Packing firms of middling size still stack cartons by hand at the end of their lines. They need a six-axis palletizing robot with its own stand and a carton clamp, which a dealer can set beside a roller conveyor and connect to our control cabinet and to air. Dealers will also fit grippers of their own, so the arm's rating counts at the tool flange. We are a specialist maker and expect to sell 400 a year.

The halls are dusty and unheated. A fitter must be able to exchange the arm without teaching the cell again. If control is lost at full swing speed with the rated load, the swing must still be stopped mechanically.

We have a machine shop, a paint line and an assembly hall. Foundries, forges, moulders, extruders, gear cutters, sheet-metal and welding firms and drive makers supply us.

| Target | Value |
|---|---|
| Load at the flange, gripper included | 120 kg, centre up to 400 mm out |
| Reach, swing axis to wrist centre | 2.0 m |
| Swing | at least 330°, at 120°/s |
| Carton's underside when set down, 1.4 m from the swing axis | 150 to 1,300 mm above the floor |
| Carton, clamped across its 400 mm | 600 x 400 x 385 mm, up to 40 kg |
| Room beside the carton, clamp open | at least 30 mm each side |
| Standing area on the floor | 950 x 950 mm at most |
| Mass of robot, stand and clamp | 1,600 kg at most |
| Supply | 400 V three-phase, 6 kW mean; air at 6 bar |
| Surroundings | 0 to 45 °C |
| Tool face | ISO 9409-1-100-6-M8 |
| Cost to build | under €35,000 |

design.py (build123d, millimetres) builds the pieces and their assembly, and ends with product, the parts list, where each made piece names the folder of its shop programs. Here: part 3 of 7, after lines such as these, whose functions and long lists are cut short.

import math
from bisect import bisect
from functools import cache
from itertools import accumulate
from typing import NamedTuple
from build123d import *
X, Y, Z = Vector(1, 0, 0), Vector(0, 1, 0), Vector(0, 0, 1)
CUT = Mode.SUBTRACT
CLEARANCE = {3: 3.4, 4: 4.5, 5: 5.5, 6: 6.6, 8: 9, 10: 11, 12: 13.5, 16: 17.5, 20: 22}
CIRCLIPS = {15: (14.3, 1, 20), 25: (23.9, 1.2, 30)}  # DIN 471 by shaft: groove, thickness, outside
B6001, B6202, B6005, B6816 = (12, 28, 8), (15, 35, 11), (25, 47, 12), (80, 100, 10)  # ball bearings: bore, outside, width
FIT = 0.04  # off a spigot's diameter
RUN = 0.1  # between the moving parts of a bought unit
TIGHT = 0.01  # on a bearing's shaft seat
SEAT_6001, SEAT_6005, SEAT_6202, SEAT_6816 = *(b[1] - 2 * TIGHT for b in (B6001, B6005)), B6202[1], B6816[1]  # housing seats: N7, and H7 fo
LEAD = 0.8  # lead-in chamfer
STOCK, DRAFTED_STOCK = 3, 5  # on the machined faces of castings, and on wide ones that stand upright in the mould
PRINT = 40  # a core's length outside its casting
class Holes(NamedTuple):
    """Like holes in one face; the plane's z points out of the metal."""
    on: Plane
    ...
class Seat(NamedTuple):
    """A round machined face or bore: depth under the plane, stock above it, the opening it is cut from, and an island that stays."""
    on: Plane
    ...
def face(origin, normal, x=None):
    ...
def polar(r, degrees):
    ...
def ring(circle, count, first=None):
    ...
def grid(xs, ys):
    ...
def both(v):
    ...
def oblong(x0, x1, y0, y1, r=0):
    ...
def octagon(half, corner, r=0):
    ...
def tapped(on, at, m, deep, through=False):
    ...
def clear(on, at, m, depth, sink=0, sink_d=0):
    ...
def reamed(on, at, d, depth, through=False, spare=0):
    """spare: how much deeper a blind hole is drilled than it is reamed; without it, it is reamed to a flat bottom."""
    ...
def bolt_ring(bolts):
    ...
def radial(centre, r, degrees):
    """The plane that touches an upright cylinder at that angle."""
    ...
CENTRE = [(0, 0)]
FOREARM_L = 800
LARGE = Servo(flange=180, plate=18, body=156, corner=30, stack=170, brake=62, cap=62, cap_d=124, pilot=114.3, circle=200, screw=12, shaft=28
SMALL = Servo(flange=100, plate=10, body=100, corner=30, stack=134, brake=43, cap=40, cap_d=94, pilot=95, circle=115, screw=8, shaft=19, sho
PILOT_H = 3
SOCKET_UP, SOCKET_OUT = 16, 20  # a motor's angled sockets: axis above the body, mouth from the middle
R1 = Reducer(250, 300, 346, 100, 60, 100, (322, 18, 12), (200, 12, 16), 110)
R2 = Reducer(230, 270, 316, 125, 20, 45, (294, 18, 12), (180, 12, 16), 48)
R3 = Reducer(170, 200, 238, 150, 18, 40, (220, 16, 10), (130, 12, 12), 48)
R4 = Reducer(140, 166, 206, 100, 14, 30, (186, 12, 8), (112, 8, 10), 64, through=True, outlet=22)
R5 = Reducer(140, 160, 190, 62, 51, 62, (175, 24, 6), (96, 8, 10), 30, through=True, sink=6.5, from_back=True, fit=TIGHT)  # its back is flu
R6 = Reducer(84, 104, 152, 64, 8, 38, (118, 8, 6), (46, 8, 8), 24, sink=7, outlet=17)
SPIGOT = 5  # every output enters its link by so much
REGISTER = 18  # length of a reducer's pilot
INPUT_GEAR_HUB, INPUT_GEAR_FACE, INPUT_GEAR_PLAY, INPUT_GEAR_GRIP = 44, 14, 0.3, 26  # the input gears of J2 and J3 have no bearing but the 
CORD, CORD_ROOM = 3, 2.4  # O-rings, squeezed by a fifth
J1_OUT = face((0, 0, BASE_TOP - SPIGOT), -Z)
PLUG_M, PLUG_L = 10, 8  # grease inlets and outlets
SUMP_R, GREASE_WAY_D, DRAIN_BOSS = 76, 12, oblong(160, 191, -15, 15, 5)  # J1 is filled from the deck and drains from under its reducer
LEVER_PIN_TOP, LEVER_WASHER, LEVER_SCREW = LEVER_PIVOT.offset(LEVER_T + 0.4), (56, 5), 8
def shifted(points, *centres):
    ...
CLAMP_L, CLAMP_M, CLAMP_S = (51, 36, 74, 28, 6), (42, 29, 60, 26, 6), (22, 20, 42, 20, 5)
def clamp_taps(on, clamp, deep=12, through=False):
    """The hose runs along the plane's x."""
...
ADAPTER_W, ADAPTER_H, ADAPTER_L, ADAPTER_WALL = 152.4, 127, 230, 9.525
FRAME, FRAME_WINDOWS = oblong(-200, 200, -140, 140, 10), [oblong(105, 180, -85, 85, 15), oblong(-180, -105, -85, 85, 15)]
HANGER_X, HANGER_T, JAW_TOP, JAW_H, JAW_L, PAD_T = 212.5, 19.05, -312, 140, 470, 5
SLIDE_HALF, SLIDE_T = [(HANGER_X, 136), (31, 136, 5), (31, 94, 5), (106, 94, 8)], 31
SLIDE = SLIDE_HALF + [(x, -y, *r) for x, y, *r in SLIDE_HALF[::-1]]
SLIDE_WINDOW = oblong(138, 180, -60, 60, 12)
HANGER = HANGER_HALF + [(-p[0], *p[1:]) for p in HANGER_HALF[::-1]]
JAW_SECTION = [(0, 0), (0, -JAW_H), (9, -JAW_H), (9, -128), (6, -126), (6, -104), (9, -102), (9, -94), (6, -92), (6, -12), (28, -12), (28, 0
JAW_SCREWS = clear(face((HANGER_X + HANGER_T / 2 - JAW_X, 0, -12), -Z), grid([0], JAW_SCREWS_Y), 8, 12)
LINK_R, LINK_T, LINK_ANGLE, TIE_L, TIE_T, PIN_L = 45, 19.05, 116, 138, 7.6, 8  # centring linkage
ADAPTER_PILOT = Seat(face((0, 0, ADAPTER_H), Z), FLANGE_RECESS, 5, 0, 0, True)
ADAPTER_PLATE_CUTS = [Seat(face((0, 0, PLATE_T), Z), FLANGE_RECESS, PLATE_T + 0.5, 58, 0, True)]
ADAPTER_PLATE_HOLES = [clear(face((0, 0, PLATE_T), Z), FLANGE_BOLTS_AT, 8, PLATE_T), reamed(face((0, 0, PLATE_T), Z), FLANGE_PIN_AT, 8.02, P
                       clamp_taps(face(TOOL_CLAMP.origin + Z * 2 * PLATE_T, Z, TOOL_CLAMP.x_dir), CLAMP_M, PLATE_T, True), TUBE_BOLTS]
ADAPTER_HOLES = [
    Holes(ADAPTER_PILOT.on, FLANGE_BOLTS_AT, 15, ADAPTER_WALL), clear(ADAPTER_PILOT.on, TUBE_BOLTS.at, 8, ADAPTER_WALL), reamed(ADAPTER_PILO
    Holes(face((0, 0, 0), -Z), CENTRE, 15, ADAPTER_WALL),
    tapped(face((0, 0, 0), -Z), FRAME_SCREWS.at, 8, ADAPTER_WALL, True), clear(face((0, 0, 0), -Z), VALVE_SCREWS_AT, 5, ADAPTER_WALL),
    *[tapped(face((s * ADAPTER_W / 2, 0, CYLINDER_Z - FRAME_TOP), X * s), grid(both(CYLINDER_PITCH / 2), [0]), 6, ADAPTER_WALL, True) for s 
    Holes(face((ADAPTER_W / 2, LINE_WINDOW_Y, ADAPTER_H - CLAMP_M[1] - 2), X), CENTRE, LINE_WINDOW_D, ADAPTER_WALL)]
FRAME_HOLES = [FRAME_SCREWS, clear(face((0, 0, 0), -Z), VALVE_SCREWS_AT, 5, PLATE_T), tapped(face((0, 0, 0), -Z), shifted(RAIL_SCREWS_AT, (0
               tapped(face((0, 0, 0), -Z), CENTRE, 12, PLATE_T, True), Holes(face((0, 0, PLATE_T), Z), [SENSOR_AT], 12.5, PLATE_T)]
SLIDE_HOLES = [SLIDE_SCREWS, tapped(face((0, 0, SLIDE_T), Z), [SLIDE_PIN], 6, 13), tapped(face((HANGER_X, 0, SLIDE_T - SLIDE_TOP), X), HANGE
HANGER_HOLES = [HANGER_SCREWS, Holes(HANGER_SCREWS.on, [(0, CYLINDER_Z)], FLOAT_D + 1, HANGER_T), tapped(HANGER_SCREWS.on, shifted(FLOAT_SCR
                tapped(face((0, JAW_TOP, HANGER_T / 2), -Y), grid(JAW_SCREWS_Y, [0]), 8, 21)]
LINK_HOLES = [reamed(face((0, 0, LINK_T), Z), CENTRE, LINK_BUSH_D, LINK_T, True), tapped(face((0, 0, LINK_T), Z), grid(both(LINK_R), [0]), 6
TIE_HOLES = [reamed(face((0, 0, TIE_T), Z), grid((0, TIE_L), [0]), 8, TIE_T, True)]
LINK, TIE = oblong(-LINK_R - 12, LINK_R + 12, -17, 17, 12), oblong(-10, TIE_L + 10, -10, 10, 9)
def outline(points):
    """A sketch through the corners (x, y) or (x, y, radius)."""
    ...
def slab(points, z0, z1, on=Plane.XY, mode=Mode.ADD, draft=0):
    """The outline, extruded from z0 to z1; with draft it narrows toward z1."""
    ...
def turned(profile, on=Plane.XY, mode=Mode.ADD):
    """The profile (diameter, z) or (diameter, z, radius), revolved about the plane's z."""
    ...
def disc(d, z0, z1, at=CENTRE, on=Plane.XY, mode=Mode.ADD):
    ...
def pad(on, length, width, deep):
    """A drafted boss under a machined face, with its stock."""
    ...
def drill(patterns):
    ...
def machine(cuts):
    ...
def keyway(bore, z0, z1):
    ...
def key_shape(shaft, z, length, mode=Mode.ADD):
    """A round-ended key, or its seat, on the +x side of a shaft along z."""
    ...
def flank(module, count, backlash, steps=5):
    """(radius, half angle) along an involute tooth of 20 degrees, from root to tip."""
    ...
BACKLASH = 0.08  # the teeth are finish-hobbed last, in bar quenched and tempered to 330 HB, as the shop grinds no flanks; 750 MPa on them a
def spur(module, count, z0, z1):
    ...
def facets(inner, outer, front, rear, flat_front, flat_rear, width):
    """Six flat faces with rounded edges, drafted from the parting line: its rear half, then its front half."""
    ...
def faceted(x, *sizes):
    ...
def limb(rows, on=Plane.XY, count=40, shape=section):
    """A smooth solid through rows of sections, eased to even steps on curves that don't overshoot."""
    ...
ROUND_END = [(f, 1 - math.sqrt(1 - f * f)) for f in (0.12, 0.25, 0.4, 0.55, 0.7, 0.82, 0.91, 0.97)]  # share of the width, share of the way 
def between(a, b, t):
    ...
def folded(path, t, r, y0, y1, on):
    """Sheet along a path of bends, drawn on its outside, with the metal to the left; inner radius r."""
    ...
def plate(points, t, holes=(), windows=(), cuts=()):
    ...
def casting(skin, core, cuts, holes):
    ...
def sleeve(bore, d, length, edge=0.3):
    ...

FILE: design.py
# ================================================================ turret
@cache
def turret_skin():
    deep, pad_deep = SHOULDER_FACE - SHOULDER_BACK, SHOULDER_FACE - SHOULDER_PAD - STOCK
    with BuildPart() as part:
        slab(KEEL, TURRET_PARTING, KEEL_Z, draft=6)
        split(bisect_by=Plane((-170, 0, KEEL_Z), z_dir=Z.rotate(Axis.Y, KEEL_RISE)))
        slab(J2_WALL, -SHOULDER_FACE - 6, 50 - SHOULDER_FACE, Plane.XZ)
        turned(DECK)
        slab(DECK_RECESS, TURRET_PARTING + 2, DECK_Z + 1, Plane.XY.rotated((0, 0, DECK_RECESS_ANGLE)), CUT, draft=-3)
        slab(SHELF, TURRET_PARTING, SHELF_TOP, draft=6)
        slab(SHELF, TURRET_PARTING, SHELF_Z, draft=12)
        slab(KEEL_POCKET, TURRET_PARTING - 6, KEEL_Z - 1, mode=CUT, draft=-4)
        for on in CHEEKS:
            slab(CHEEK, -CHEEK_T, 0, on)
        slab(DOG, DOG_Z[1], DOG_Z[0], draft=1.5)
        turned([(0, STOCK), (R2.flange + 2, STOCK), (R2.flange + 6, -1), (SHOULDER_D, -1, 4), (SHOULDER_D, deep, 12), (262, deep), (250, pad_deep), (0, pad_deep)], J2_SEAT)
        slab(SHOULDER_WEB, -SHOULDER_FACE - 4, 10 - SHOULDER_BACK, Plane.XZ)
        for z in EYE_Z:
            slab(EYE, TURRET_PARTING, z, Plane.XY.rotated((0, 0, EYE_AT)), draft=3)
        turned([(0, -15), (LINER_FLANGE + 9, -15), (LINER_FLANGE + 6, 0), (0, 0)], LINER_SEAT)
        seat = oblong(*both(LARGE.flange / 2 + 2), *both(LARGE.flange / 2 + 2), 30)
        slab(seat, TURRET_PARTING - J1_MOTOR.origin.Z, STOCK, J1_MOTOR, draft=1.5)
        pad(SHELF_CLAMP, 30, 78, 10)
        turned([(0, -8), (SHELF_BOSS_D + 2, -8), (SHELF_BOSS_D, 0, 1.5), (0, 0)], SHELF_BOSS)
        pad(TURRET_CLAMPS[0], 24, 58, 16)
    return part.part

@cache
def turret_core():
    with BuildPart() as part:
        turned(DECK_ROOM)
        disc(80, J1_TOP - 10 - J1_MOTOR.origin.Z, PRINT, on=J1_MOTOR)
        floor = SHOULDER_FACE - SHOULDER_PAD + 24
        turned([(0, 10), (R2.body - 2 * STOCK, 10), (R2.body - 2 * STOCK, floor, 4), (92, floor), (92, floor - 36), (0, floor - 36)], J2_SEAT)
        slab(SHOULDER_POCKET, -SHOULDER_FACE - 24, -SHOULDER_PAD, Plane.XZ)
        turned([(0, -CUP_DEEP), (CUP_D, -CUP_DEEP, 6), (CUP_D, 0), (CUP_D - 4, PRINT), (0, PRINT)], CUP)
        for end in (1 - CUP_DEEP, PRINT - 1):
            slab(oblong(-TROUGH_L, 0, *both(TROUGH_W / 2), 10), SHELF_TOP - CUP.origin.Z, end, CUP, draft=3)
    return part.part


def make_turret():
    return casting(turret_skin(), turret_core(), TURRET_CUTS, TURRET_HOLES + TURRET_TOOLING)


LINER_OUTSIDE = [(LINER_D - 1, -LINER_L), (LINER_D, 0.5 - LINER_L), (LINER_D, -6), (LINER_SPIGOT - 0.2, -6), (LINER_SPIGOT - 0.2, 0), (LINER_FLANGE, 0), (LINER_FLANGE, LINER_FLANGE_T)]
LINER_INSIDE = [(GRIP_D + 13, LINER_FLANGE_T), (GRIP_D + 7, 2.5), (GRIP_D + 2, -2), (GRIP_D, -7), (GRIP_D, -GRIP_DOWN), (LINER_BORE, -GRIP_DOWN), (LINER_BORE, 6 - LINER_L), (LINER_BORE + 4, -LINER_L)]


def make_cable_liner():
    with BuildPart() as part:
        turned(LINER_OUTSIDE + LINER_INSIDE)
        drill([LINER_SCREWS])
    return part.part


CENTRE_GEAR_BORE, ROLL_WHEEL_BORE, WHEEL_RECESS = 76, 36, 7
CENTRE_GEAR_SCREWS = clear(face((0, 0, SWING_FACE - WHEEL_RECESS), Z), ring(94, 8), 6, SWING_FACE - WHEEL_RECESS)
ROLL_WHEEL_SCREWS = clear(face((0, 0, ROLL_FACE - WHEEL_RECESS), Z), ring(51, 6), 5, ROLL_FACE - WHEEL_RECESS)
PINION_HUB = {LARGE: 44, SMALL: 34}


def wheel(module, count, width, bore, reducer, screws):
    with BuildPart() as part:
        spur(module, count, 0, width)
        disc(bore, 0, width, mode=CUT)
        disc(reducer.shaft, width - WHEEL_RECESS, width, mode=CUT)
        machine([Seat(face((0, 0, 0), -Z), reducer.shaft, GEAR_SPIGOT, fit=True)])
        drill([screws])
    return part.part


def pinion(module, count, width, motor):
    length = motor.reach - motor.shoulder + 1
    with BuildPart() as part:
        spur(module, count, length - width - 4, length)
        disc(PINION_HUB[motor], 0, length)
        turned([(0, 0), (motor.shaft + 1, 0), (motor.shaft, 0.5), (motor.shaft, length), (0, length)], mode=CUT)
        keyway(motor.shaft, 0, length)
    return part.part


def make_centre_gear():
    return wheel(SWING_MODULE, SWING_TEETH[1], SWING_FACE, CENTRE_GEAR_BORE, R1, CENTRE_GEAR_SCREWS)


def make_swing_pinion():
    return pinion(SWING_MODULE, SWING_TEETH[0], SWING_FACE, LARGE)


def make_roll_wheel():
    return wheel(ROLL_MODULE, ROLL_TEETH[1], ROLL_FACE, ROLL_WHEEL_BORE, R4, ROLL_WHEEL_SCREWS)


def make_roll_pinion():
    return pinion(ROLL_MODULE, ROLL_TEETH[0], ROLL_FACE, SMALL)


def countersink(m, top):
    return [(2.24 * m, top), (CLEARANCE[m], top - (2.24 * m - CLEARANCE[m]) / 2), (CLEARANCE[m], 0)]


def retainer(m, d, t):
    with BuildPart() as part:
        turned([(d, 0), (d, t - 0.5), (d - 1, t), *countersink(m, t)])
    return part.part


def make_pinion_retainer():
    return retainer(LARGE.end_screw, *END_WASHERS[LARGE.end_screw])


def make_hub_retainer():
    return retainer(SMALL.end_screw, *END_WASHERS[SMALL.end_screw])


def make_lever_washer():
    return retainer(LEVER_SCREW, *LEVER_WASHER)


# ================================================================ counterbalance
RING_OUTSIDE = [(RING_D - 16, RING_Z[0]), (RING_D, RING_Z[0] + 8), (RING_D, RING_Z[1] - 5), (RING_D - 10, RING_Z[1])]
RING_INSIDE = [(BARREL_D + 8, RING_Z[1]), (BARREL_D + 0.45, RING_Z[1] - 4), (BARREL_D + 0.45, BARREL_Z[0])]
BARREL_NOSE = [(BARREL_SPIGOT[0] - 1, BARREL_Z[1]), (BARREL_SPIGOT[0] - FIT, BARREL_Z[1] - 0.5), (BARREL_SPIGOT[0] - FIT, BARREL_Z[1] - BARREL_SPIGOT[1] - 2)]
BARREL_MOUTHS = [[(BARREL_BORE + 2, BARREL_Z[0]), (BARREL_BORE, BARREL_Z[0] + 4)], [(BARREL_RING_D, BARREL_Z[1]), (BARREL_RING_D, BARREL_Z[1] - CORD_ROOM), (BARREL_BORE, BARREL_Z[1] - CORD_ROOM)]]
TRUNNION_SHOULDER = RING_D / 2 + RUN - CHEEK_GAP - CHEEK_T
TRUNNION_TIP = TRUNNION_SHOULDER - TRUNNION_BUSH[2] + 1
TRUNNION_PIN = [(TRUNNION_BUSH[0] - 2, TRUNNION_TIP), (TRUNNION_BUSH[0] - RUN, TRUNNION_TIP + 1), (TRUNNION_BUSH[0] - RUN, TRUNNION_SHOULDER), (TRUNNION_D - 1, TRUNNION_SHOULDER), (TRUNNION_D - FIT, TRUNNION_SHOULDER + 0.5),
                (TRUNNION_D - FIT, 0), (TRUNNION_FLANGE[0], 0), (TRUNNION_FLANGE[0], TRUNNION_FLANGE[1] - 1), (TRUNNION_FLANGE[0] - 2, TRUNNION_FLANGE[1])]
CRANK_PIN = [(CRANK_SHANK[0] - 2, -CRANK_SHANK[1]), (CRANK_SHANK[0] + 0.05, 2 - CRANK_SHANK[1]), (CRANK_SHANK[0] + 0.05, CRANK_COLLAR - 1.5), (CRANK_SHANK[0] - 3, CRANK_COLLAR),
             (EYE_BALL[0] - 2 * TIGHT, CRANK_COLLAR), (EYE_BALL[0] - 2 * TIGHT, CRANK_TAP.on.origin.Z - 1), (EYE_BALL[0] - 2, CRANK_TAP.on.origin.Z)]
PULL_ROD = [(ROD_NOSE_D, 0), (ROD_NOSE_D, CORD_ROOM), (PULL_ROD_D - 1, CORD_ROOM), (PULL_ROD_D - FIT, CORD_ROOM + 0.5), (PULL_ROD_D - FIT, PULL_ROD_L - 3), (PULL_ROD_D - 2, PULL_ROD_L)]
PISTON_GROOVE = [PISTON_L - PISTON_LUG[1] - z for z in (PISTON_SEAL[2], 0)]
PISTON_OUTSIDE = [(BARREL_BORE - 2, 0), (BARREL_BORE - RUN, 1), (BARREL_BORE - RUN, PISTON_GROOVE[0]), (PISTON_LUG[0], PISTON_GROOVE[0]), (PISTON_LUG[0], PISTON_L - 2), (PISTON_LUG[0] - 4, PISTON_L)]
PISTON_INSIDE = [(PULL_ROD_D + 1, PISTON_L), (PULL_ROD_D, PISTON_L - 0.5), (PULL_ROD_D, PISTON_L - PISTON_RECESS)]


def make_trunnion_ring():
    with BuildPart() as part:
        turned([(0, RING_Z[0]), *RING_OUTSIDE, *RING_INSIDE, (0, BARREL_Z[0])])
        drill([*RING_HOLES, RING_VENT])
    return part.part


def make_trunnion_pin():
    with BuildPart() as part:
        turned([(0, TRUNNION_TIP), *TRUNNION_PIN, (0, TRUNNION_FLANGE[1])])
        drill([TRUNNION_SCREWS])
    return part.part


def make_balancer_barrel():
    with BuildPart() as part:
        turned([(BARREL_D, BARREL_Z[0]), *BARREL_MOUTHS[0], *BARREL_MOUTHS[1][::-1], *BARREL_NOSE, (BARREL_D, BARREL_NOSE[-1][1])])
        drill(BARREL_TAPS)
    return part.part


def make_balancer_head():
    return plate(HEAD, HEAD_T, [*HEAD_HOLES, OIL_WAY, GAUGE_PORT], cuts=HEAD_CUTS + PORT_FACES)


def make_balancer_piston():
    with BuildPart() as part:
        turned([(0, 0), *PISTON_OUTSIDE, *PISTON_INSIDE, (0, PISTON_L - PISTON_RECESS)])
        turned(oblong(*PISTON_SEAL[:2], *PISTON_GROOVE), mode=CUT)
        drill([PISTON_SCREW])
    return part.part


def make_balancer_rod():
    with BuildPart() as part:
        turned([(0, 0), *PULL_ROD, (0, PULL_ROD_L)])
        drill(PULL_ROD_TAPS)
    return part.part


def make_crank_pin():
    with BuildPart() as part:
        turned([(0, CRANK_PIN[0][1]), *CRANK_PIN, (0, CRANK_PIN[-1][1])])
        drill([CRANK_TAP])
    return part.part


# ================================================================ lower arm
@cache
def lower_arm_skin():
    with BuildPart() as part:
        add(limb(ARM_ROWS, count=24, shape=faceted))
        for (x, *sizes), way in ((ARM_ROWS[0], Z), (ARM_ROWS[-1], -Z)):
            revolve(Plane.YZ.offset(x) * outline(facets(*sizes)[:5]), Axis((x, 0, 0), way), 180)
        turned([(0, STOCK), (262, STOCK), (270, -36), (0, -36)], ARM_ROOT)
        turned([(0, STOCK), (202, STOCK), (208, -30), (0, -30)], ARM_TIP)
        for lug in J2_LUGS:
            slab(lug, *J2_LUG_Z)
            slab(lug + [(0.7 * x, 0.7 * y) for x, y in (lug[-1], lug[0])], J2_LUG_ROOT_Z, J2_LUG_Z[1])
        slab(ARM_EAR, *ARM_EAR_Z, Plane.XY.rotated((0, 0, J2_GAUGE_ANGLE)))
        slab(CRANK_WEB, *CRANK_WEB_Z, Plane.XY.rotated((0, 0, CRANK_ANGLE)))
        foot = CRANK_WEB_Z[0] - CRANK.origin.Z - 6
        turned([(0, foot), (CRANK_BOSS_D, foot, 5), (CRANK_BOSS_D - 4, STOCK), (0, STOCK)], CRANK)
        slab([(*p, 2) for p in J3_LUG], J3_LUG_Z, ARM_TIP.origin.Z + 14)
        for on in ARM_CLAMPS:
            pad(on, 34, 94, 34)
    return part.part


@cache
def lower_arm_core():
    def row(x):
        a, b = next((a, b) for a, b in zip(ARM_ROWS, ARM_ROWS[1:]) if a[0] <= x < b[0])
        _, *sizes = between(a, b, (x - a[0]) / (b[0] - a[0]))
        wall = ARM_WALL + 6 * (x in ARM_ROOM)
        return x, *(size + wall * share for size, share in zip(sizes, (1, -1, 1, -1, 0.3, -0.5, -0.9)))

    with BuildPart() as part:
        add(limb([row(x) for x in (ARM_ROOM[0], 200, 280, 480, 640, 760, ARM_ROOM[1])], count=16, shape=faceted))
        turned([(0, STOCK), (ROOT_POCKET, STOCK, 6), (ROOT_POCKET + 36, 190), (0, 190)], ROOT_FLOOR)
        turned([(0, STOCK), (TIP_POCKET, STOCK, 6), (TIP_POCKET + 12, 115), (0, 115)], TIP_FLOOR)
        disc(ARM_PASSAGE_D, 90, ARM_ROOM[0] + 20, [(0, ARM_PASSAGE_Z)], Plane.YZ)
        slab(ARM_WINDOW, 35, 140)
        disc(ARM_OUTLET_D, -PRINT, 30, on=ARM_OUTLET)
        for on in (ARM_ROOT, ARM_TIP):
            turned([(0, -HUB_RECESS_H), (HUB_RECESS, -HUB_RECESS_H, 4), (HUB_RECESS, 10), (0, 10)], on)
    return part.part


def make_lower_arm():
    return casting(lower_arm_skin(), lower_arm_core(), ARM_CUTS, ARM_HOLES + ARM_TOOLING)


# ================================================================ elbow
@cache
def elbow_housing_skin():
    with BuildPart() as part:
        add(limb(ELBOW_ROWS, count=16))
        add(limb(HUMP_ROWS, Plane.XY.offset(HUMP_Z), 16))
        for z in both(NOSE_D):
            slab(BAY, 0, z, mode=CUT, draft=-1.2)
        turned(DRUM)
        slab(DRUM_PAD, DRUM_PAD_Z, DRUM_Z[0], draft=1.5)
        slab(oblong(*both(ROOF_L / 2), *both(ROOF_W / 2), 10), -80, 0, ROOF)
        slab([(*p, 5) for p in J3_ABUTMENT], 0, J3_ABUTMENT_TOP, draft=1.2)
        slab(oblong(90, J3_STOP.r, -13, 13), 0, J3_SEAT.origin.Z - 3, Plane.XY.rotated((0, 0, J3_GAUGE_ANGLE)), draft=1.2)
        slab(oblong(-14, 14, -31, 31, 5), -14, 0, DRUM_CLAMP)
        for on, z in grid(ELBOW_EARS, both(ELBOW_EAR_T / 2)):
            slab(ELBOW_EAR, 0, z, on, draft=3)
    return part.part


@cache
def elbow_housing_core():
    with BuildPart() as part:
        add(limb(THROAT_ROWS, count=12))
        disc(2 * DRUM_R + 2, *DRUM_Z, mode=CUT)
        slab(THROAT_WINDOW, 24 - BAY_FLOOR, -BAY_FLOOR - 30, Plane.XZ)
        turned(DRUM_ROOM)
        disc(R4.body - 2 * STOCK, PRINT, GEAR_FACE_X - J4_SEAT.origin.X - PRINT, on=GEAR_FACE)
        disc(PINION_ROOM[0], PRINT, -PINION_ROOM[1], [ROLL_MOTOR_AT], GEAR_FACE)
    return part.part


def make_elbow_housing():
    with BuildPart() as part:
        add(casting(elbow_housing_skin(), elbow_housing_core(), ELBOW_CUTS, ELBOW_HOLES + ELBOW_TOOLING))
        slab(oblong(GEAR_FACE_X - BAY_W, GEAR_FACE_X, BAY_FLOOR, BAY[-1][1], BAY_R), *both(NOSE_D), mode=CUT)
    return part.part


def make_gear_cover():
    with BuildPart() as part:
        slab(GEAR_COVER, 0, GEAR_COVER_T)
        turned([(0, -GEAR_COVER_SPIGOT), (GEAR_ROOM_D - FIT - 2 * LEAD, -GEAR_COVER_SPIGOT), (GEAR_ROOM_D - FIT, LEAD - GEAR_COVER_SPIGOT), (GEAR_ROOM_D - FIT, 0), (0, 0)])
        machine(GEAR_COVER_CUTS)
        drill(GEAR_COVER_HOLES)
    return part.part


@cache
def motor_case_skin():
    with BuildPart() as part:
        slab(CASE_FLANGE, -STOCK, CASE_FLANGE_T + 1, draft=2)
        slab(oblong(-72, 72, -170, -42, 12), -STOCK, PLATE_SEAT.origin.Z + STOCK, draft=1.2)
        slab(oblong(-54.5, 54.5, -54.5, 54.5, 14), -STOCK, J6_MOTOR.origin.Z + STOCK, draft=1.2)
    return part.part


@cache
def motor_case_core():
    with BuildPart() as part:
        slab(oblong(*both(BELT_ROOM_R), -MOTOR_PITCH - BELT_ROOM_R, BELT_ROOM_R, 32), -STOCK, BELT_ROOM_H, draft=2)
        slab(oblong(-80, 0, *(BELT_WINDOW.origin.Y + y for y in both(BELT_WINDOW_L / 2))), -STOCK, BELT_WINDOW_H, draft=2)
        slab(oblong(-43, 43, -43, 43, 12), 24, J6_MOTOR.origin.Z - 19)
        for on in (J5_MOTOR, J6_MOTOR):
            turned([(0, 25), (BELL_BORE - 4, 25), (BELL_BORE + 2, 10 - on.origin.Z), (0, 10 - on.origin.Z)], on)
    return part.part


def make_motor_case():
    return casting(motor_case_skin(), motor_case_core(), CASE_CUTS, CASE_HOLES)


MOTOR_PLATE_TOP = face((0, 0, MOTOR_PLATE_T), Z)
SLOT_W, SLOT_L, SLOT_MIDDLES = CLEARANCE[6], CLEARANCE[6] + SLOT_IN + SLOT_OUT, shifted(SLOTS_AT, (0, (SLOT_OUT - SLOT_IN) / 2))
MOTOR_PLATE_BORE, MOTOR_PLATE_TAPS = Holes(MOTOR_PLATE_TOP, CENTRE, BELL_BORE, MOTOR_PLATE_T), tapped(MOTOR_PLATE_TOP, ring(SMALL.circle, 4), 8, MOTOR_PLATE_T, True)
MOTOR_PLATE_PILOT = Seat(MOTOR_PLATE_TOP, SMALL.pilot, PILOT_H + 1, BELL_BORE, 0, True)
BELT_COVER_SCREWS = clear(face((0, 0, BELT_COVER_T), Z), BELT_COVER_SCREWS_AT, 4, BELT_COVER_T)


def make_motor_plate():
    with BuildPart() as part:
        add(plate(MOTOR_PLATE, MOTOR_PLATE_T, [MOTOR_PLATE_BORE, MOTOR_PLATE_TAPS], cuts=[MOTOR_PLATE_PILOT]))
        with BuildSketch(), Locations(*SLOT_MIDDLES):
            SlotOverall(SLOT_L, SLOT_W, 90)
        extrude(amount=MOTOR_PLATE_T, mode=CUT)
    return part.part


def make_belt_cover():
    return plate(BELT_COVER, BELT_COVER_T, [BELT_COVER_SCREWS])


TRAY_FEET = clear(face((0, 0, TRAY_T), Z), JBOX_FEET, 6, TRAY_T)

OUTLET_X, OUTLET_Y, OUTLET_TOP, OUTLET_R = 118, [GUIDE_Y + y for y in both(29.5)], 70, 28  # the hose's windows run across the bends, so that they keep their shape
TRAY_TAPS = [tapped(TRAY_FEET.on, shifted(JUNCTION_SCREWS_AT, JUNCTION_AT), 4, TRAY_T, True), *[tapped(face((s * JBOX_L / 2, 0, 0), X * s, Y * s), JBOX_LID_SCREWS_AT, 4, TRAY_T, True) for s in both(1)]]
DRESS_PLATE_HOLES = [clear(Plane.XY, JBOX_FEET, 6, DRESS_PLATE_T), clamp_taps(STORE_CLAMP, CLAMP_M, DRESS_PLATE_T, True), *[clamp_taps(on, CLAMP_L, DRESS_PLATE_T, True) for on in (INLET_CLAMP, REAR_GUIDE)]]
LID_X, LID_Y, LID_Z = JBOX_L / 2 + JBOX_T, JBOX_W / 2 + 2 * JBOX_T + 1, JBOX_H + 2 * JBOX_T
LID_SKIRT = JBOX_L / 2 - JBOX_T - 1
LID_INLETS = [(88, 62, 68), (-14, 86, 68)]  # middle, width, height
LID_SCREWS = [clear(face((s * LID_X, 0, 0), X * s, Y * s), JBOX_LID_SCREWS_AT, 4, JBOX_T) for s in both(1)]


def make_dress_plate():
    tip = TAB.from_local_coords((0, TAB_L))
    with BuildPart() as part:
        slab(DRESS_PLATE, -DRESS_PLATE_T, 0)
        folded([(tip.Y, tip.Z), (TAB_Y, 0), (0, 0)], DRESS_PLATE_T, TAB_R, *TAB_X, Plane.YZ)
        drill(DRESS_PLATE_HOLES)
    return part.part


def make_box_tray():
    with BuildPart() as part:
        folded([(-JBOX_L / 2, JBOX_H), (-JBOX_L / 2, 0), (JBOX_L / 2, 0), (JBOX_L / 2, JBOX_H)], TRAY_T, TRAY_R, *both(JBOX_W / 2), Plane.XZ)
        for s in both(1):
            slab(oblong(*OUTLET_Y, -40, OUTLET_TOP, OUTLET_R), s * OUTLET_X, s * JBOX_L / 2, Plane.YZ, CUT)
        drill([TRAY_FEET, *TRAY_TAPS])
    return part.part


def make_box_lid():
    with BuildPart() as part:
        folded([(LID_X, JBOX_H - JBOX_LIP), (LID_X, LID_Z), (-LID_X, LID_Z), (-LID_X, JBOX_H - JBOX_LIP)], JBOX_T, JBOX_T, *both(JBOX_W / 2), Plane.XZ)
        folded([(LID_Y, 1), (LID_Y, LID_Z), (-LID_Y, LID_Z), (-LID_Y, 1)], JBOX_T, JBOX_T, *both(LID_SKIRT), Plane.YZ)
        for s, (x, width, high) in zip((1, -1), LID_INLETS):
            slab(oblong(x - width / 2, x + width / 2, -40, high, 20), s * (LID_Y - JBOX_T), s * LID_Y, Plane.XZ, CUT)
            slab(oblong(*OUTLET_Y, 0, OUTLET_TOP, 8), s * (LID_X - JBOX_T), s * LID_X, Plane.YZ, CUT)
        drill(LID_SCREWS)
    return part.part


SLEEVE_BORE = SLEEVE_D - 2 * SLEEVE_WALL


def along_sleeve(degrees):
    return Plane(Pos(0, 0, -SLEEVE_R) * Rot(0, degrees, 0) * face((0, 0, SLEEVE_R), X).location)


def make_guide_sleeve():
    with BuildPart() as part:
        wall = along_sleeve(0) * Face(Wire.make_circle(SLEEVE_D / 2), [Wire.make_circle(SLEEVE_BORE / 2)])
        revolve(wall, Axis((0, 0, -SLEEVE_R), Y), SLEEVE_ANGLE)
        turned(oblong(SLEEVE_BORE, SLEEVE_D, -SLEEVE_L, 0), along_sleeve(0))
        turned(oblong(SLEEVE_BORE, SLEEVE_D, 0, SLEEVE_END), along_sleeve(SLEEVE_ANGLE))
    return part.part


def make_sleeve_bush():
    shank, bore = SLEEVE_BORE + 0.05, SLEEVE_BORE - 3
    with BuildPart() as part:
        turned([(bore + 1, -SLEEVE_BUSH_L), (shank, -SLEEVE_BUSH_L), (shank, 0), (SLEEVE_D - 0.4, 0), (SLEEVE_D - 0.4, 3, 0.5), (bore, 3, 2)])
    return part.part


def nose_shroud_skin():
    with BuildPart() as part:
        turned(SHROUD)
        split(bisect_by=face((0, SHROUD_GAP / 2, 0), Y))
    return part.part


def nose_shroud_core():
    with BuildPart() as part:
        turned(SHROUD_ROOM)
        for a in SHROUD_SCREW_ANGLES:
            slab(oblong(R4.body / 2 + 2, NOSE_D / 2 + 8, -8, 8, 5), SHROUD_SEAT, SHROUD_L, Plane.XY.rotated((0, 0, a)), CUT)
        split(bisect_by=face((0, -2, 0), Y))
    return part.part


def make_nose_shroud():
    return casting(nose_shroud_skin(), nose_shroud_core(), [], [SHROUD_SCREWS])


# ================================================================ forearm and wrist
def make_forearm_neck():
    with BuildPart() as part:
        turned(NECK_OUTSIDE + NECK_FRONT_BORE + NECK_REAR_BORE[::-1])
        drill(NECK_HOLES)
    return part.part


@cache
def wrist_fork_skin():
    x, high, wide, n = FORK_ROWS[-1]
    rows = FORK_ROWS + [(x + FORK_END_R * (1 - t), high * f, wide, n) for f, t in ROUND_END[::-1]]
    with BuildPart() as part:
        add(limb([(x, -high, high, wide, n) for x, high, wide, n in rows]))
        slab(FORK_FLATS, 0, 1000, Plane.YZ, Mode.INTERSECT)
        root = FORK_GAP + J5_SEAT.origin.Z
        turned([(0, root), (R5.flange, root), (R5.flange - 1, STOCK), (0, STOCK)], J5_SEAT)
        for s in both(1):
            for x in (CROSS_5, CROSS_6):
                turned([(0, CARTRIDGE_SEAT + STOCK), (2 * FORK_RECESS_R, CARTRIDGE_SEAT + STOCK), (2 * FORK_RECESS_R + 4, FORK_SIDE + 2 * STOCK), (0, FORK_SIDE + 2 * STOCK)], face((x, 0, 0), Z * s), CUT)
            slab(oblong(CROSS_5, CROSS_6, *both(28)), s * (FORK_SIDE + STOCK), s * (CARTRIDGE_SEAT + STOCK), mode=CUT, draft=4)
    return part.part


@cache
def wrist_fork_core():
    with BuildPart() as part:
        slab(FORK_ROOM, *both(FORK_ROOM_Z))
        fillet(part.edges().filter_by(Plane.XY), 16)
        disc(SNOUT_D - 2 * STOCK, -40, PRINT, on=FORK_REAR)
        slab(FORK_THROAT, *both(FORK_GAP))
        disc(18, -50, 10, on=FORK_FRONT)
    return part.part


def make_wrist_fork():
    return casting(wrist_fork_skin(), wrist_fork_core(), FORK_CUTS, FORK_HOLES + [FRONT_CAP_TAPS])


def cover_body(levels):
    with BuildPart() as part:
        for z, r0, r1, setback in levels:
            x = FOREARM_L - setback
            slope = 90 + math.degrees(math.asin((r1 - r0) / (x - CROSS_5)))
            (ax, ay), (bx, by) = polar(r0, slope), polar(r1, slope)
            with BuildSketch(Plane.XY.offset(z)):
                with BuildLine():
                    rear = ThreePointArc((CROSS_5 + ax, ay), (CROSS_5 - r0, 0), (CROSS_5 + ax, -ay))
                    front = ThreePointArc((x + bx, -by), (x + r1, 0), (x + bx, by))
                    Line(rear @ 1, front @ 0)
                    Line(front @ 1, rear @ 0)
                make_face()
        loft(ruled=True)
    return part.part


def side_cover_core():
    with BuildPart() as part:
        add(cover_body([(-PRINT, 57, 69.5, 0), *SIDE_COVER_IN]))
        disc(SIDE_BOSS_D, -STOCK, SIDE_COVER_H, SIDE_SCREWS_AT, mode=CUT)
    return part.part


def make_side_cover():
    with BuildPart() as part:
        add(cover_body(SIDE_COVER_OUT))
        add(side_cover_core(), mode=CUT)
        split(bisect_by=Plane.XY)
        for x, y in SIDE_SCREWS_AT:
            turned([(0, SIDE_COVER_H), *countersink(SIDE_SCREWS.screw, SIDE_COVER_H), (0, 0)], Plane((x, y, 0)), CUT)
    return part.part


def clip_groove(shaft, z):
    groove, t, _ = CIRCLIPS[shaft]
    turned([(groove, z - 0.05), (shaft + 1, z - 0.05), (shaft + 1, z + t + 0.05), (groove, z + t + 0.05)], mode=CUT)


def journal(d, end, shoulder, bar):
    """A shaft's end, from its tip to the bar."""
    way = math.copysign(1, shoulder - end)
    return [(d - 1, end), (d + TIGHT, end + way * 0.5), (d + TIGHT, shoulder), (bar, shoulder)]


SEAL_LAND = (CASE_X + B6005[2], GEAR_FACE_X + 8)  # induction-hardened and plunge-ground
TUBE_ENDS = [journal(25, DRIVE_TUBE_X[0], CASE_X + B6005[2] - WAVE_H, TUBE_SEAL[0] - 1) + [*[(TUBE_SEAL[0], z) for z in SEAL_LAND], (DRIVE_TUBE_D, SEAL_LAND[1])],
             journal(25, DRIVE_TUBE_X[1], CROSS_5 - MITRE_BACK - B6005[2], DRIVE_TUBE_D)]
TUBE_MOUTH = [(STEADY_D + 1, DRIVE_TUBE_X[1]), (STEADY_D, DRIVE_TUBE_X[1] - 0.5), (STEADY_D, DRIVE_TUBE_X[1] - STEADY_L)]
SHAFT_ENDS = [journal(15, DRIVE_SHAFT_X[0], COUPLING_X + COUPLING_L, DRIVE_SHAFT_D), journal(B6001[0], DRIVE_SHAFT_X[1], FRONT_BEARING_X, 15)[:-1] + journal(15, FRONT_BEARING_X, SHAFT_CLIPS[0] - 4, DRIVE_SHAFT_D)]
DRIVE_SHAFT_TAP = tapped(face((0, 0, DRIVE_SHAFT_X[1]), Z), CENTRE, 5, 11)
CROSS_SHAFT = journal(15, PULLEY_END - 1, MITRE_FRONT, 20) + [(20, MITRE_FRONT - 3)]
CROSS_SHAFT_TAP = tapped(face((0, 0, PULLEY_END - 1), Z), CENTRE, 5, 10)
CARTRIDGE_TOP = CARTRIDGE_END + SEAL_NOSE_L
CARTRIDGE_OUTSIDE = [(CARTRIDGE_D - 2, MITRE_BACK), (CARTRIDGE_D - FIT, MITRE_BACK + 1), (CARTRIDGE_D - FIT, CARTRIDGE_SEAT), (CARTRIDGE_FLANGE, CARTRIDGE_SEAT), (CARTRIDGE_FLANGE, SUPPORT_TOP - B6816[2]),
                     (B6816[0] + TIGHT, SUPPORT_TOP - B6816[2]), (B6816[0] + TIGHT, CARTRIDGE_END - 0.5), (B6816[0] - 1, CARTRIDGE_END), (SEAL_NOSE_D, CARTRIDGE_END), (SEAL_NOSE_D, CARTRIDGE_TOP)]
CARTRIDGE_WAVE_Z = CARTRIDGE_END - B6202[2] - WAVE_H  # the outer bearing floats on a wave washer, which draws the inner one onto its shoulder, as the gear's thrust does
CARTRIDGE_INSIDE = [(SEAT_6202 + 1, CARTRIDGE_TOP), (SEAT_6202, CARTRIDGE_TOP - 0.5), (SEAT_6202, CARTRIDGE_WAVE_Z), (30, CARTRIDGE_WAVE_Z),
                    (30, MITRE_BACK + B6202[2]), (SEAT_6202, MITRE_BACK + B6202[2]), (SEAT_6202, MITRE_BACK + 0.5), (SEAT_6202 + 1, MITRE_BACK)]
BEARING_SPACER = (15.5, 20, CARTRIDGE_END - MITRE_BACK - 2 * B6202[2])


def make_drive_tube():
    with BuildPart() as part:
        turned([(DRIVE_TUBE_BORE, DRIVE_TUBE_X[0]), *TUBE_ENDS[0], *TUBE_ENDS[1][::-1], *TUBE_MOUTH, (DRIVE_TUBE_BORE, TUBE_MOUTH[-1][1])])
        for z, clip in zip(TUBE_KEYS, TUBE_CLIPS):
            key_shape(25, z, KEY_L, CUT)
            clip_groove(25, clip)
    return part.part


def make_drive_shaft():
    with BuildPart() as part:
        turned([(0, DRIVE_SHAFT_X[0]), *SHAFT_ENDS[0], *SHAFT_ENDS[1][::-1], (0, DRIVE_SHAFT_X[1])])
        for z, clip in zip(SHAFT_KEYS, SHAFT_CLIPS):
            key_shape(15, z, KEY_L, CUT)
            clip_groove(15, clip)
        drill([DRIVE_SHAFT_TAP])
    return part.part


def make_cross_shaft():
    with BuildPart() as part:
        turned([(0, CROSS_SHAFT[0][1]), *CROSS_SHAFT, (0, CROSS_SHAFT[-1][1])])
        for z in CROSS_KEYS:
            key_shape(15, z, KEY_L, CUT)
        drill([CROSS_SHAFT_TAP])
    return part.part


def make_bearing_cartridge():
    with BuildPart() as part:
        turned(CARTRIDGE_OUTSIDE + CARTRIDGE_INSIDE)
        drill([CARTRIDGE_SCREWS, SUPPORT_TAPS])
    return part.part


def make_support_ring():
    with BuildPart() as part:
        add(sleeve(*SUPPORT_RING))
        drill([SUPPORT_SCREWS])
    return part.part


FRONT_CAP_END = FRONT_BEARING_X + B6001[2] - FORK_FRONT.origin.X
FRONT_CAP_OUTSIDE = [(B6001[1] - 1, FRONT_CAP_END), (B6001[1] - RUN, FRONT_CAP_END + 0.5), (B6001[1] - RUN, 0), (FRONT_CAP_D, 0), (FRONT_CAP_D, FRONT_CAP_T)]
FRONT_CAP_INSIDE = [(23, FRONT_CAP_END), (23, -2)]


def make_bearing_cap():
    with BuildPart() as part:
        turned([*FRONT_CAP_OUTSIDE, (0, FRONT_CAP_T), (0, FRONT_CAP_INSIDE[1][1]), *FRONT_CAP_INSIDE[::-1]])
        drill([FRONT_CAP_SCREWS])
    return part.part


INPUT_COVER_OUTSIDE = [(SEAL_NOSE_D, -INPUT_COVER_HUB), (SEAL_NOSE_D, -INPUT_COVER_SPIGOT[1]), (INPUT_COVER_SPIGOT[0] - FIT, -INPUT_COVER_SPIGOT[1]), (INPUT_COVER_SPIGOT[0] - FIT, 0), (INPUT_COVER_D, 0), (INPUT_COVER_D, INPUT_COVER_T)]
INPUT_COVER_INSIDE = [(LIP_SEAL[1] + 1, INPUT_COVER_T), (LIP_SEAL[1], INPUT_COVER_T - 0.5), (LIP_SEAL[1], INPUT_COVER_T - LIP_SEAL[2]), (25, INPUT_COVER_T - LIP_SEAL[2]), (25, -INPUT_COVER_HUB)]


def make_input_cover():
    with BuildPart() as part:
        turned(INPUT_COVER_OUTSIDE + INPUT_COVER_INSIDE)
        drill([INPUT_COVER_SCREWS, INPUT_COVER_PLUGS])
    return part.part


def make_bearing_spacer():
    return sleeve(*BEARING_SPACER)


@cache
def wrist_housing_skin():
    side = CARTRIDGE_SEAT + STOCK
    with BuildPart() as part:
        turned(WRIST_BARREL, Plane.YZ)
        turned(WRIST_HUB)
        for cheek, s in ((WRIST_STUB, -1), (WRIST_CHEEK, 1)):
            slab(cheek, s * WRIST_CHEEK_IN, s * side, draft=2)
        slab(oblong(-200, 200, -200, 200), -side, side, mode=Mode.INTERSECT)
    return part.part


@cache
def wrist_housing_core():
    with BuildPart() as part:
        end = J6_SEAT.origin.X + 2 * PRINT
        turned([(0, -58), (WRIST_BORE, -58, 16), (WRIST_BORE, end), (0, end)], Plane.YZ)
    return part.part


def make_wrist_housing():
    return casting(wrist_housing_skin(), wrist_housing_core(), WRIST_CUTS, WRIST_HOLES + [WRIST_PLUG, NOSE_GAUGE])


FLANGE_OUTSIDE = [(FLANGE_D - 2, 0), (FLANGE_D, 1), (FLANGE_D, FLANGE_T + SPIGOT - 1), (FLANGE_D - 2, FLANGE_T + SPIGOT)]
FLANGE_CUTS = [Seat(face((0, 0, 0), -Z), FLANGE_RECESS, FLANGE_RECESS_H, 0, 0, True), Seat(face((0, 0, FLANGE_T + SPIGOT), Z), R6.out, SPIGOT, 0, 0, True)]
FLANGE_BORE = 22


def make_tool_flange():
    with BuildPart() as part:
        turned([(FLANGE_BORE, 0), *FLANGE_OUTSIDE, (FLANGE_BORE, FLANGE_T + SPIGOT)])
        machine(FLANGE_CUTS)
        drill(FLANGE_HOLES)
    return part.part


# ================================================================ gripper
CENTRING_RING = (50, FLANGE_RECESS - FIT, ADAPTER_PILOT.depth + PLATE_T + FLANGE_RECESS_H - 0.2, LEAD)
JAW_PAD = oblong(*both(JAW_L / 2 - 5), 5 - JAW_H, -5, 6)


def make_centring_ring():
    return sleeve(*CENTRING_RING)


def make_adapter_plate():
    return plate(ADAPTER_PLATE, PLATE_T, ADAPTER_PLATE_HOLES, cuts=ADAPTER_PLATE_CUTS)


def make_adapter_tube():
    with BuildPart() as part:
        with BuildSketch(Plane.XZ):
            with Locations((0, ADAPTER_H / 2)):
                Rectangle(ADAPTER_W, ADAPTER_H)
                Rectangle(ADAPTER_W - 2 * ADAPTER_WALL, ADAPTER_H - 2 * ADAPTER_WALL, mode=CUT)
        extrude(amount=ADAPTER_L / 2, both=True)
        machine([ADAPTER_PILOT])
        drill(ADAPTER_HOLES)
    return part.part


def make_gripper_frame():
    return plate(FRAME, PLATE_T, FRAME_HOLES, FRAME_WINDOWS)


def make_slide_plate():
    return plate(SLIDE, SLIDE_T, SLIDE_HOLES, [SLIDE_WINDOW])


def make_hanger():
    return plate(HANGER, HANGER_T, HANGER_HOLES)


def make_jaw():
    with BuildPart() as part:
        slab(JAW_SECTION, *both(JAW_L / 2), Plane.XZ)
        drill([JAW_SCREWS])
    return part.part


def make_jaw_pad():
    return plate(JAW_PAD, PAD_T)


def make_centring_link():
    return plate(LINK, LINK_T, LINK_HOLES)


def make_tie_rod():
    return plate(TIE, TIE_T, TIE_HOLES)


# ================================================================ bought units
def socket_places(m):
    """The mouths of a motor's angled power and encoder sockets, on its +x side."""
    x, zs = m.body / 2 + SOCKET_UP, (-m.stack - m.brake / 2, -m.stack - m.brake - m.cap / 2 + 4)
    way, apart = (1, 20) if m is LARGE else (-1, 13)
    return [face((x, y, z + way * SOCKET_OUT), Z * way) for y, z in zip(both(apart), zs)]


def angled_socket(on, d, foot):
    disc(d, -SOCKET_OUT, 0, on=on)
    slab(oblong(-foot, d / 2 + 1, -d / 2 - 1, d / 2 + 1, 4), -SOCKET_OUT - d / 2, d / 2 - SOCKET_OUT, on)

def rotor_profile(m, gap=0):
    journal_d, drum, tail = m.shaft + 6 + gap, 0.55 * m.body + 10 * gap, -m.stack - m.brake - 12
    disc_z = -m.stack - m.brake / 2
    return [(0, tail - gap), (12 + gap, tail - gap), (12 + gap, disc_z - 4 - gap), (drum, disc_z - 4 - gap), (drum, disc_z + 4 + gap), (journal_d, disc_z + 4 + gap),
            (journal_d, 20 - m.stack - gap), (drum, 20 - m.stack - gap), (drum, -26 + gap), (journal_d, -26 + gap), (journal_d, m.shoulder), (0, m.shoulder)]


def motor_bolts(m):
    return clear(face((0, 0, -m.plate), -Z), ring(m.circle, 4), m.screw, m.plate)


@cache
def make_motor_stator(m):
    with BuildPart() as part:
        slab(octagon(m.flange / 2, m.flange / 18), -m.plate, 0)
        slab(octagon(m.body / 2, m.corner, 5), -m.stack, -m.plate)
        disc(m.pilot - FIT, 0, PILOT_H)
        turned(rotor_profile(m, RUN), mode=CUT)
        drill([motor_bolts(m)])
    return part.part


def shaft_tap(m):
    return tapped(face((0, 0, m.reach), Z), CENTRE, m.end_screw, 2 * m.end_screw)


@cache
def make_motor_rotor(m):
    with BuildPart() as part:
        turned(rotor_profile(m))
        disc(m.shaft - TIGHT, m.shoulder, m.reach)
        key_shape(m.shaft, (m.shoulder + m.reach) / 2, m.reach - m.shoulder - 8)
        drill([shaft_tap(m)])
    return part.part


@cache
def make_motor_brake(m):
    with BuildPart() as part:
        slab(octagon(m.body / 2, m.corner, 5), -m.stack - m.brake, -m.stack)
        chamfer(part.edges().filter_by(Plane.XY), 1.5)
        angled_socket(socket_places(m)[0], 23 if m is LARGE else 17, SOCKET_UP + 4)
        turned(rotor_profile(m, RUN), mode=CUT)
    return part.part


@cache
def make_motor_encoder(m):
    z = -m.stack - m.brake
    with BuildPart() as part:
        turned([(0, z), (m.cap_d, z), (m.cap_d - 6, z - m.cap, m.cap / 5), (0, z - m.cap)])
        angled_socket(socket_places(m)[1], 14, SOCKET_UP + (m.body - m.cap_d) / 2 + 8)
        turned(rotor_profile(m, RUN), mode=CUT)
    return part.part


def case_bolts(r):
    on = face((0, 0, -r.back), -Z) if r.from_back else face((0, 0, -r.front), Z)
    return clear(on, J1_CASE_AT if r is R1 else ring(*r.case_bolts[:2]), r.case_bolts[2], r.back - r.front, r.sink, 10.5 * (r is R5))


def grease_outlet(r):
    return tapped(radial((0, 0, -r.outlet), r.flange / 2, 180), CENTRE, PLUG_M, 12)._replace(depth=(r.flange - r.out) / 2 + 1)


def grease_ways(r):
    return ring(2 * SUMP_R if r is R1 else r.out - 18, 4, 0)


def output_bolts(r):
    at, m = bolt_ring(r.out_bolts)
    if r.through:
        return clear(face((0, 0, -r.length), -Z), *((J5_OUT_AT, m, r.length, BACK_WALL + m + 1.5) if r is R5 else (at, m, r.length, m + 1)))
    return tapped(Plane.XY, at, m, 2 * m - 2)


def ribbed(d, r, gap=0):
    a, b = -0.4 * r.length + gap / 2, -0.7 * r.length - gap / 2
    return [(d + gap, a), (d + 8 + gap, a), (d + 8 + gap, b), (d + gap, b)]


def seal_seat(r):
    """The diameter that a reducer's O-ring seals against, and where."""
    return (r.flange, 18 - r.back) if r is R1 else (r.body, 7 - r.front if r.from_back else -r.back - 9)


GREASE_ROOM, BACK_WALL = INPUT_COVER_SPIGOT[1] + CORD_ROOM, 11  # in the back of the J5 reducer, whose case closes in round the input cover
INPUT_COVER_TAPS = tapped(face((0, 0, 1 - R5.length), -Z), INPUT_COVER_SCREWS.at, 4, 7)._replace(depth=8)


def make_reducer_case(r):
    body, flange, nose = r.body - r.fit, r.flange - FIT, -SPIGOT - 3
    outside = [(body, nose), (body, -r.front)] * (r.front > -nose) + [(flange - 2, -r.front), (flange, -r.front - 1), (flange, -r.back)]
    if r.length > r.back:
        outside += [(body, -r.back), (body, 1 - r.back - REGISTER), (body - 2, -r.back - REGISTER), (r.body - 12, -r.back - REGISTER - 1), (r.body - 12, -r.length)]
    d, z = seal_seat(r)
    with BuildPart() as part:
        turned([(r.out + RUN, nose), *outside, (r.out + RUN, -r.length), *ribbed(r.out, r, RUN)[::-1]])
        turned(oblong(d - 2 * CORD_ROOM, d + 1, z - 2, z + 2), mode=CUT)
        if r is R6:  # the sleeve that carries its input shaft
            end = MITRE_BACK + 3 - J6_OUT.origin.X
            turned([(r.out + 1, -r.length), (r.body - 12, -r.length), (r.body - 12, -r.length - 1.8), (50, -r.length - 1.8), (44, end), (r.shaft + RUN, end), (r.shaft + RUN, -r.length - 0.3), (r.out + 1, -r.length - 0.3)])
            disc(GREASE_WAY_D, -r.length - 2, -r.length, grease_ways(r), mode=CUT)
        if r is R5:
            disc(r.out + 1, -r.length, BACK_WALL - r.length)
            for d, deep in ((INPUT_COVER_D + 1, 0), (INPUT_COVER_SPIGOT[0], GREASE_ROOM), (INPUT_COVER_SPIGOT[0] - 8, BACK_WALL)):
                disc(d, 2, -deep, on=INPUT_COVER_TAPS.on, mode=CUT)
            drill([INPUT_COVER_TAPS, reamed(face((0, 0, -r.front), Z), [J5_CASE_PIN_AT], J5_CASE_PIN[0] + 0.02, J5_CASE_PIN[1] / 2 + 1)])
        if r.outlet:
            drill([grease_outlet(r)] + [SHROUD_TAPS] * (r is R4))
        drill([case_bolts(r)])
    return part.part


def make_reducer_output(r):
    mouth = [(r.shaft + RUN, 0)] if r in (R1, R4) else [(0, 0), (0, -0.3 * r.length), (r.shaft + RUN, -0.3 * r.length)]
    with BuildPart() as part:
        turned([(r.out - 1, 0), (r.out - r.fit, -0.5), *ribbed(r.out - r.fit, r), (r.out - r.fit, -r.length), (r.shaft + RUN, -r.length), *ribbed(r.shaft, r, RUN)[::-1], *mouth[::-1]])
        if r is R1 or r.outlet:
            disc(GREASE_WAY_D, -r.length, -r.outlet, grease_ways(r), mode=CUT)
        if r.outlet:
            turned(oblong(r.out - GREASE_WAY_D, r.out + 1, -r.outlet - 4, 4 - r.outlet), mode=CUT)
        if r is R5:
            disc(r.out, -r.length, BACK_WALL + 0.5 - r.length, mode=CUT)
        if r in (R5, R6):
            x, y = J5_PIN_AT if r is R5 else J6_PIN_AT
            drill([reamed(Plane.XY, [(x, -y)], OUTPUT_PIN[0] + 0.02, OUTPUT_PIN[1] / 2 + 1)])
        drill([output_bolts(r)])
    return part.part


INPUT_END = {R1: J1_OUT.origin.Z - CENTRE_GEAR_Z - GEAR_SPIGOT, R2: J2_OUT.origin.Y - SHOULDER_PAD + LARGE.shoulder, R3: J3_MOTOR.origin.Z + LARGE.shoulder - J3_OUT.origin.Z,
             R4: ROLL_WHEEL_X + ROLL_FACE - GEAR_SPIGOT - J4_X, R5: -CARTRIDGE_END - J5_OUT.origin.Z, R6: MITRE_BACK - J6_OUT.origin.X}
INPUT_KEY = {R5: -CROSS_KEYS[1] - J5_OUT.origin.Z, R6: CROSS_KEYS[0] - J6_OUT.origin.X}
INPUT_TAPS = {R1: tapped(face((0, 0, INPUT_END[R1]), -Z), CENTRE_GEAR_SCREWS.at, 6, 12), R4: tapped(face((0, 0, INPUT_END[R4]), -Z), ROLL_WHEEL_SCREWS.at, 5, 13),
              R5: tapped(face((0, 0, INPUT_END[R5] - SIDE_HUB - PULLEY_W + 1), -Z), CENTRE, 5, 10)}


def make_reducer_input(r):
    end, d, bore = INPUT_END[r], r.shaft - FIT, {R1: CENTRE_GEAR_BORE, R4: ROLL_WHEEL_BORE}.get(r, 0)
    top = -2 if bore else -0.3 * r.length - 1
    with BuildPart() as part:
        turned([(bore, top), (d, top), *ribbed(d, r), (d, end), (bore, end)])
        if r is R5:
            disc(15, end, INPUT_TAPS[r].on.origin.Z)
            key_shape(15, INPUT_KEY[r], KEY_L, CUT)
        if r is R6:
            disc(15, end, end - MITRE_BACK + MITRE_FRONT - 3)
            key_shape(15, INPUT_KEY[r], KEY_L, CUT)
            clip_groove(15, end - MITRE_BACK + MITRE_FRONT - CIRCLIPS[15][1])
        if r in INPUT_TAPS:
            drill([INPUT_TAPS[r]])
    return part.part


def make_input_gear(r):
    """Comes with the reducer, and is keyed and screwed to the motor's shaft."""
    end, top, d = INPUT_END[r], -0.3 * r.length - 1, r.shaft - INPUT_GEAR_PLAY
    shaft_end = end + LARGE.reach - LARGE.shoulder
    with BuildPart() as part:
        turned([(0, top), (d - 2, top), (d, top - 1), (d, top - INPUT_GEAR_FACE), (INPUT_GEAR_HUB, top - INPUT_GEAR_FACE), (INPUT_GEAR_HUB, end), (0, end)])
        disc(LARGE.shaft, end, shaft_end + 2, mode=CUT)
        keyway(LARGE.shaft, end, shaft_end)
        drill([clear(face((0, 0, top), Z), CENTRE, LARGE.end_screw, top - shaft_end, top - shaft_end - INPUT_GEAR_GRIP)])
    return part.part


def o_ring_bore(r):
    return seal_seat(r)[0] - 2 * CORD_ROOM


def make_o_ring(bore):
    with BuildPart() as part:
        Torus((bore + CORD) / 2, CORD / 2)
    return part.part


def make_shaft_seal(d, outside, width):
    with BuildPart() as part:
        turned([(outside, 0), (outside, width), (outside - 5, width), (outside - 5, 3), (d + 7, 3), (d + 7, width - 1), (d + 4, width - 1), (d - FIT, 0.7 * width), (d + 4, 2), (d + 4, 0)])
    return part.part


def raceway(size, play=0):
    bore, outside, width = size
    d = bore + 0.32 * (outside - bore) + play
    a, b = width / 3 - play / 2, 2 * width / 3 + play / 2
    return [(d, 0), (d, a), (d + 2, a), (d + 2, b), (d, b), (d, width)]


@cache
def make_inner_ring(size):
    with BuildPart() as part:
        turned([(size[0], 0), *raceway(size), (size[0], size[2])])
    return part.part


@cache
def make_outer_ring(size):
    with BuildPart() as part:
        add(sleeve(0, *size[1:]))
        turned([(0, 0), *raceway(size, RUN), (0, size[2])], mode=CUT)
    return part.part


@cache
def make_mitre_gear(bore):
    """The apex of its pitch cone is the origin."""
    r, slant = MITRE_MODULE * MITRE_TEETH / 2, math.sqrt(0.5)
    cone = r / slant
    side = flank(MITRE_MODULE, MITRE_TEETH / slant, 2 * BACKLASH, 3)
    side = [(side[0][0] - 0.6, side[0][1]), *side]
    toe, root = 1 - MITRE_FACE / cone, 1.25 * MITRE_MODULE * slant
    with BuildPart() as tooth:
        for f in (1, toe):
            with BuildSketch(Plane((r * f, 0, r * f), x_dir=(1, 0, -1), z_dir=(1, 0, 1))):
                Polygon(*[((q * math.cos(a) - cone) * f, q * math.sin(a) * f) for q, a in [(q, -a) for q, a in side] + side[::-1]], align=None)
        loft(ruled=True)
    collar = bore + 6
    with BuildPart() as part:
        turned([(bore + 2 * TIGHT, MITRE_FRONT), (2 * (r - root) * toe - 0.5, MITRE_FRONT), (2 * (r - root), r + root + 0.3), (38, r + 6), (38, MITRE_BACK - 2), (collar, MITRE_BACK - 2), (collar, MITRE_BACK - SHIM), (bore + 2 * TIGHT, MITRE_BACK - SHIM)])
        with PolarLocations(0, MITRE_TEETH):
            add(tooth.part)
        keyway(bore, MITRE_FRONT, MITRE_BACK)
    return part.part
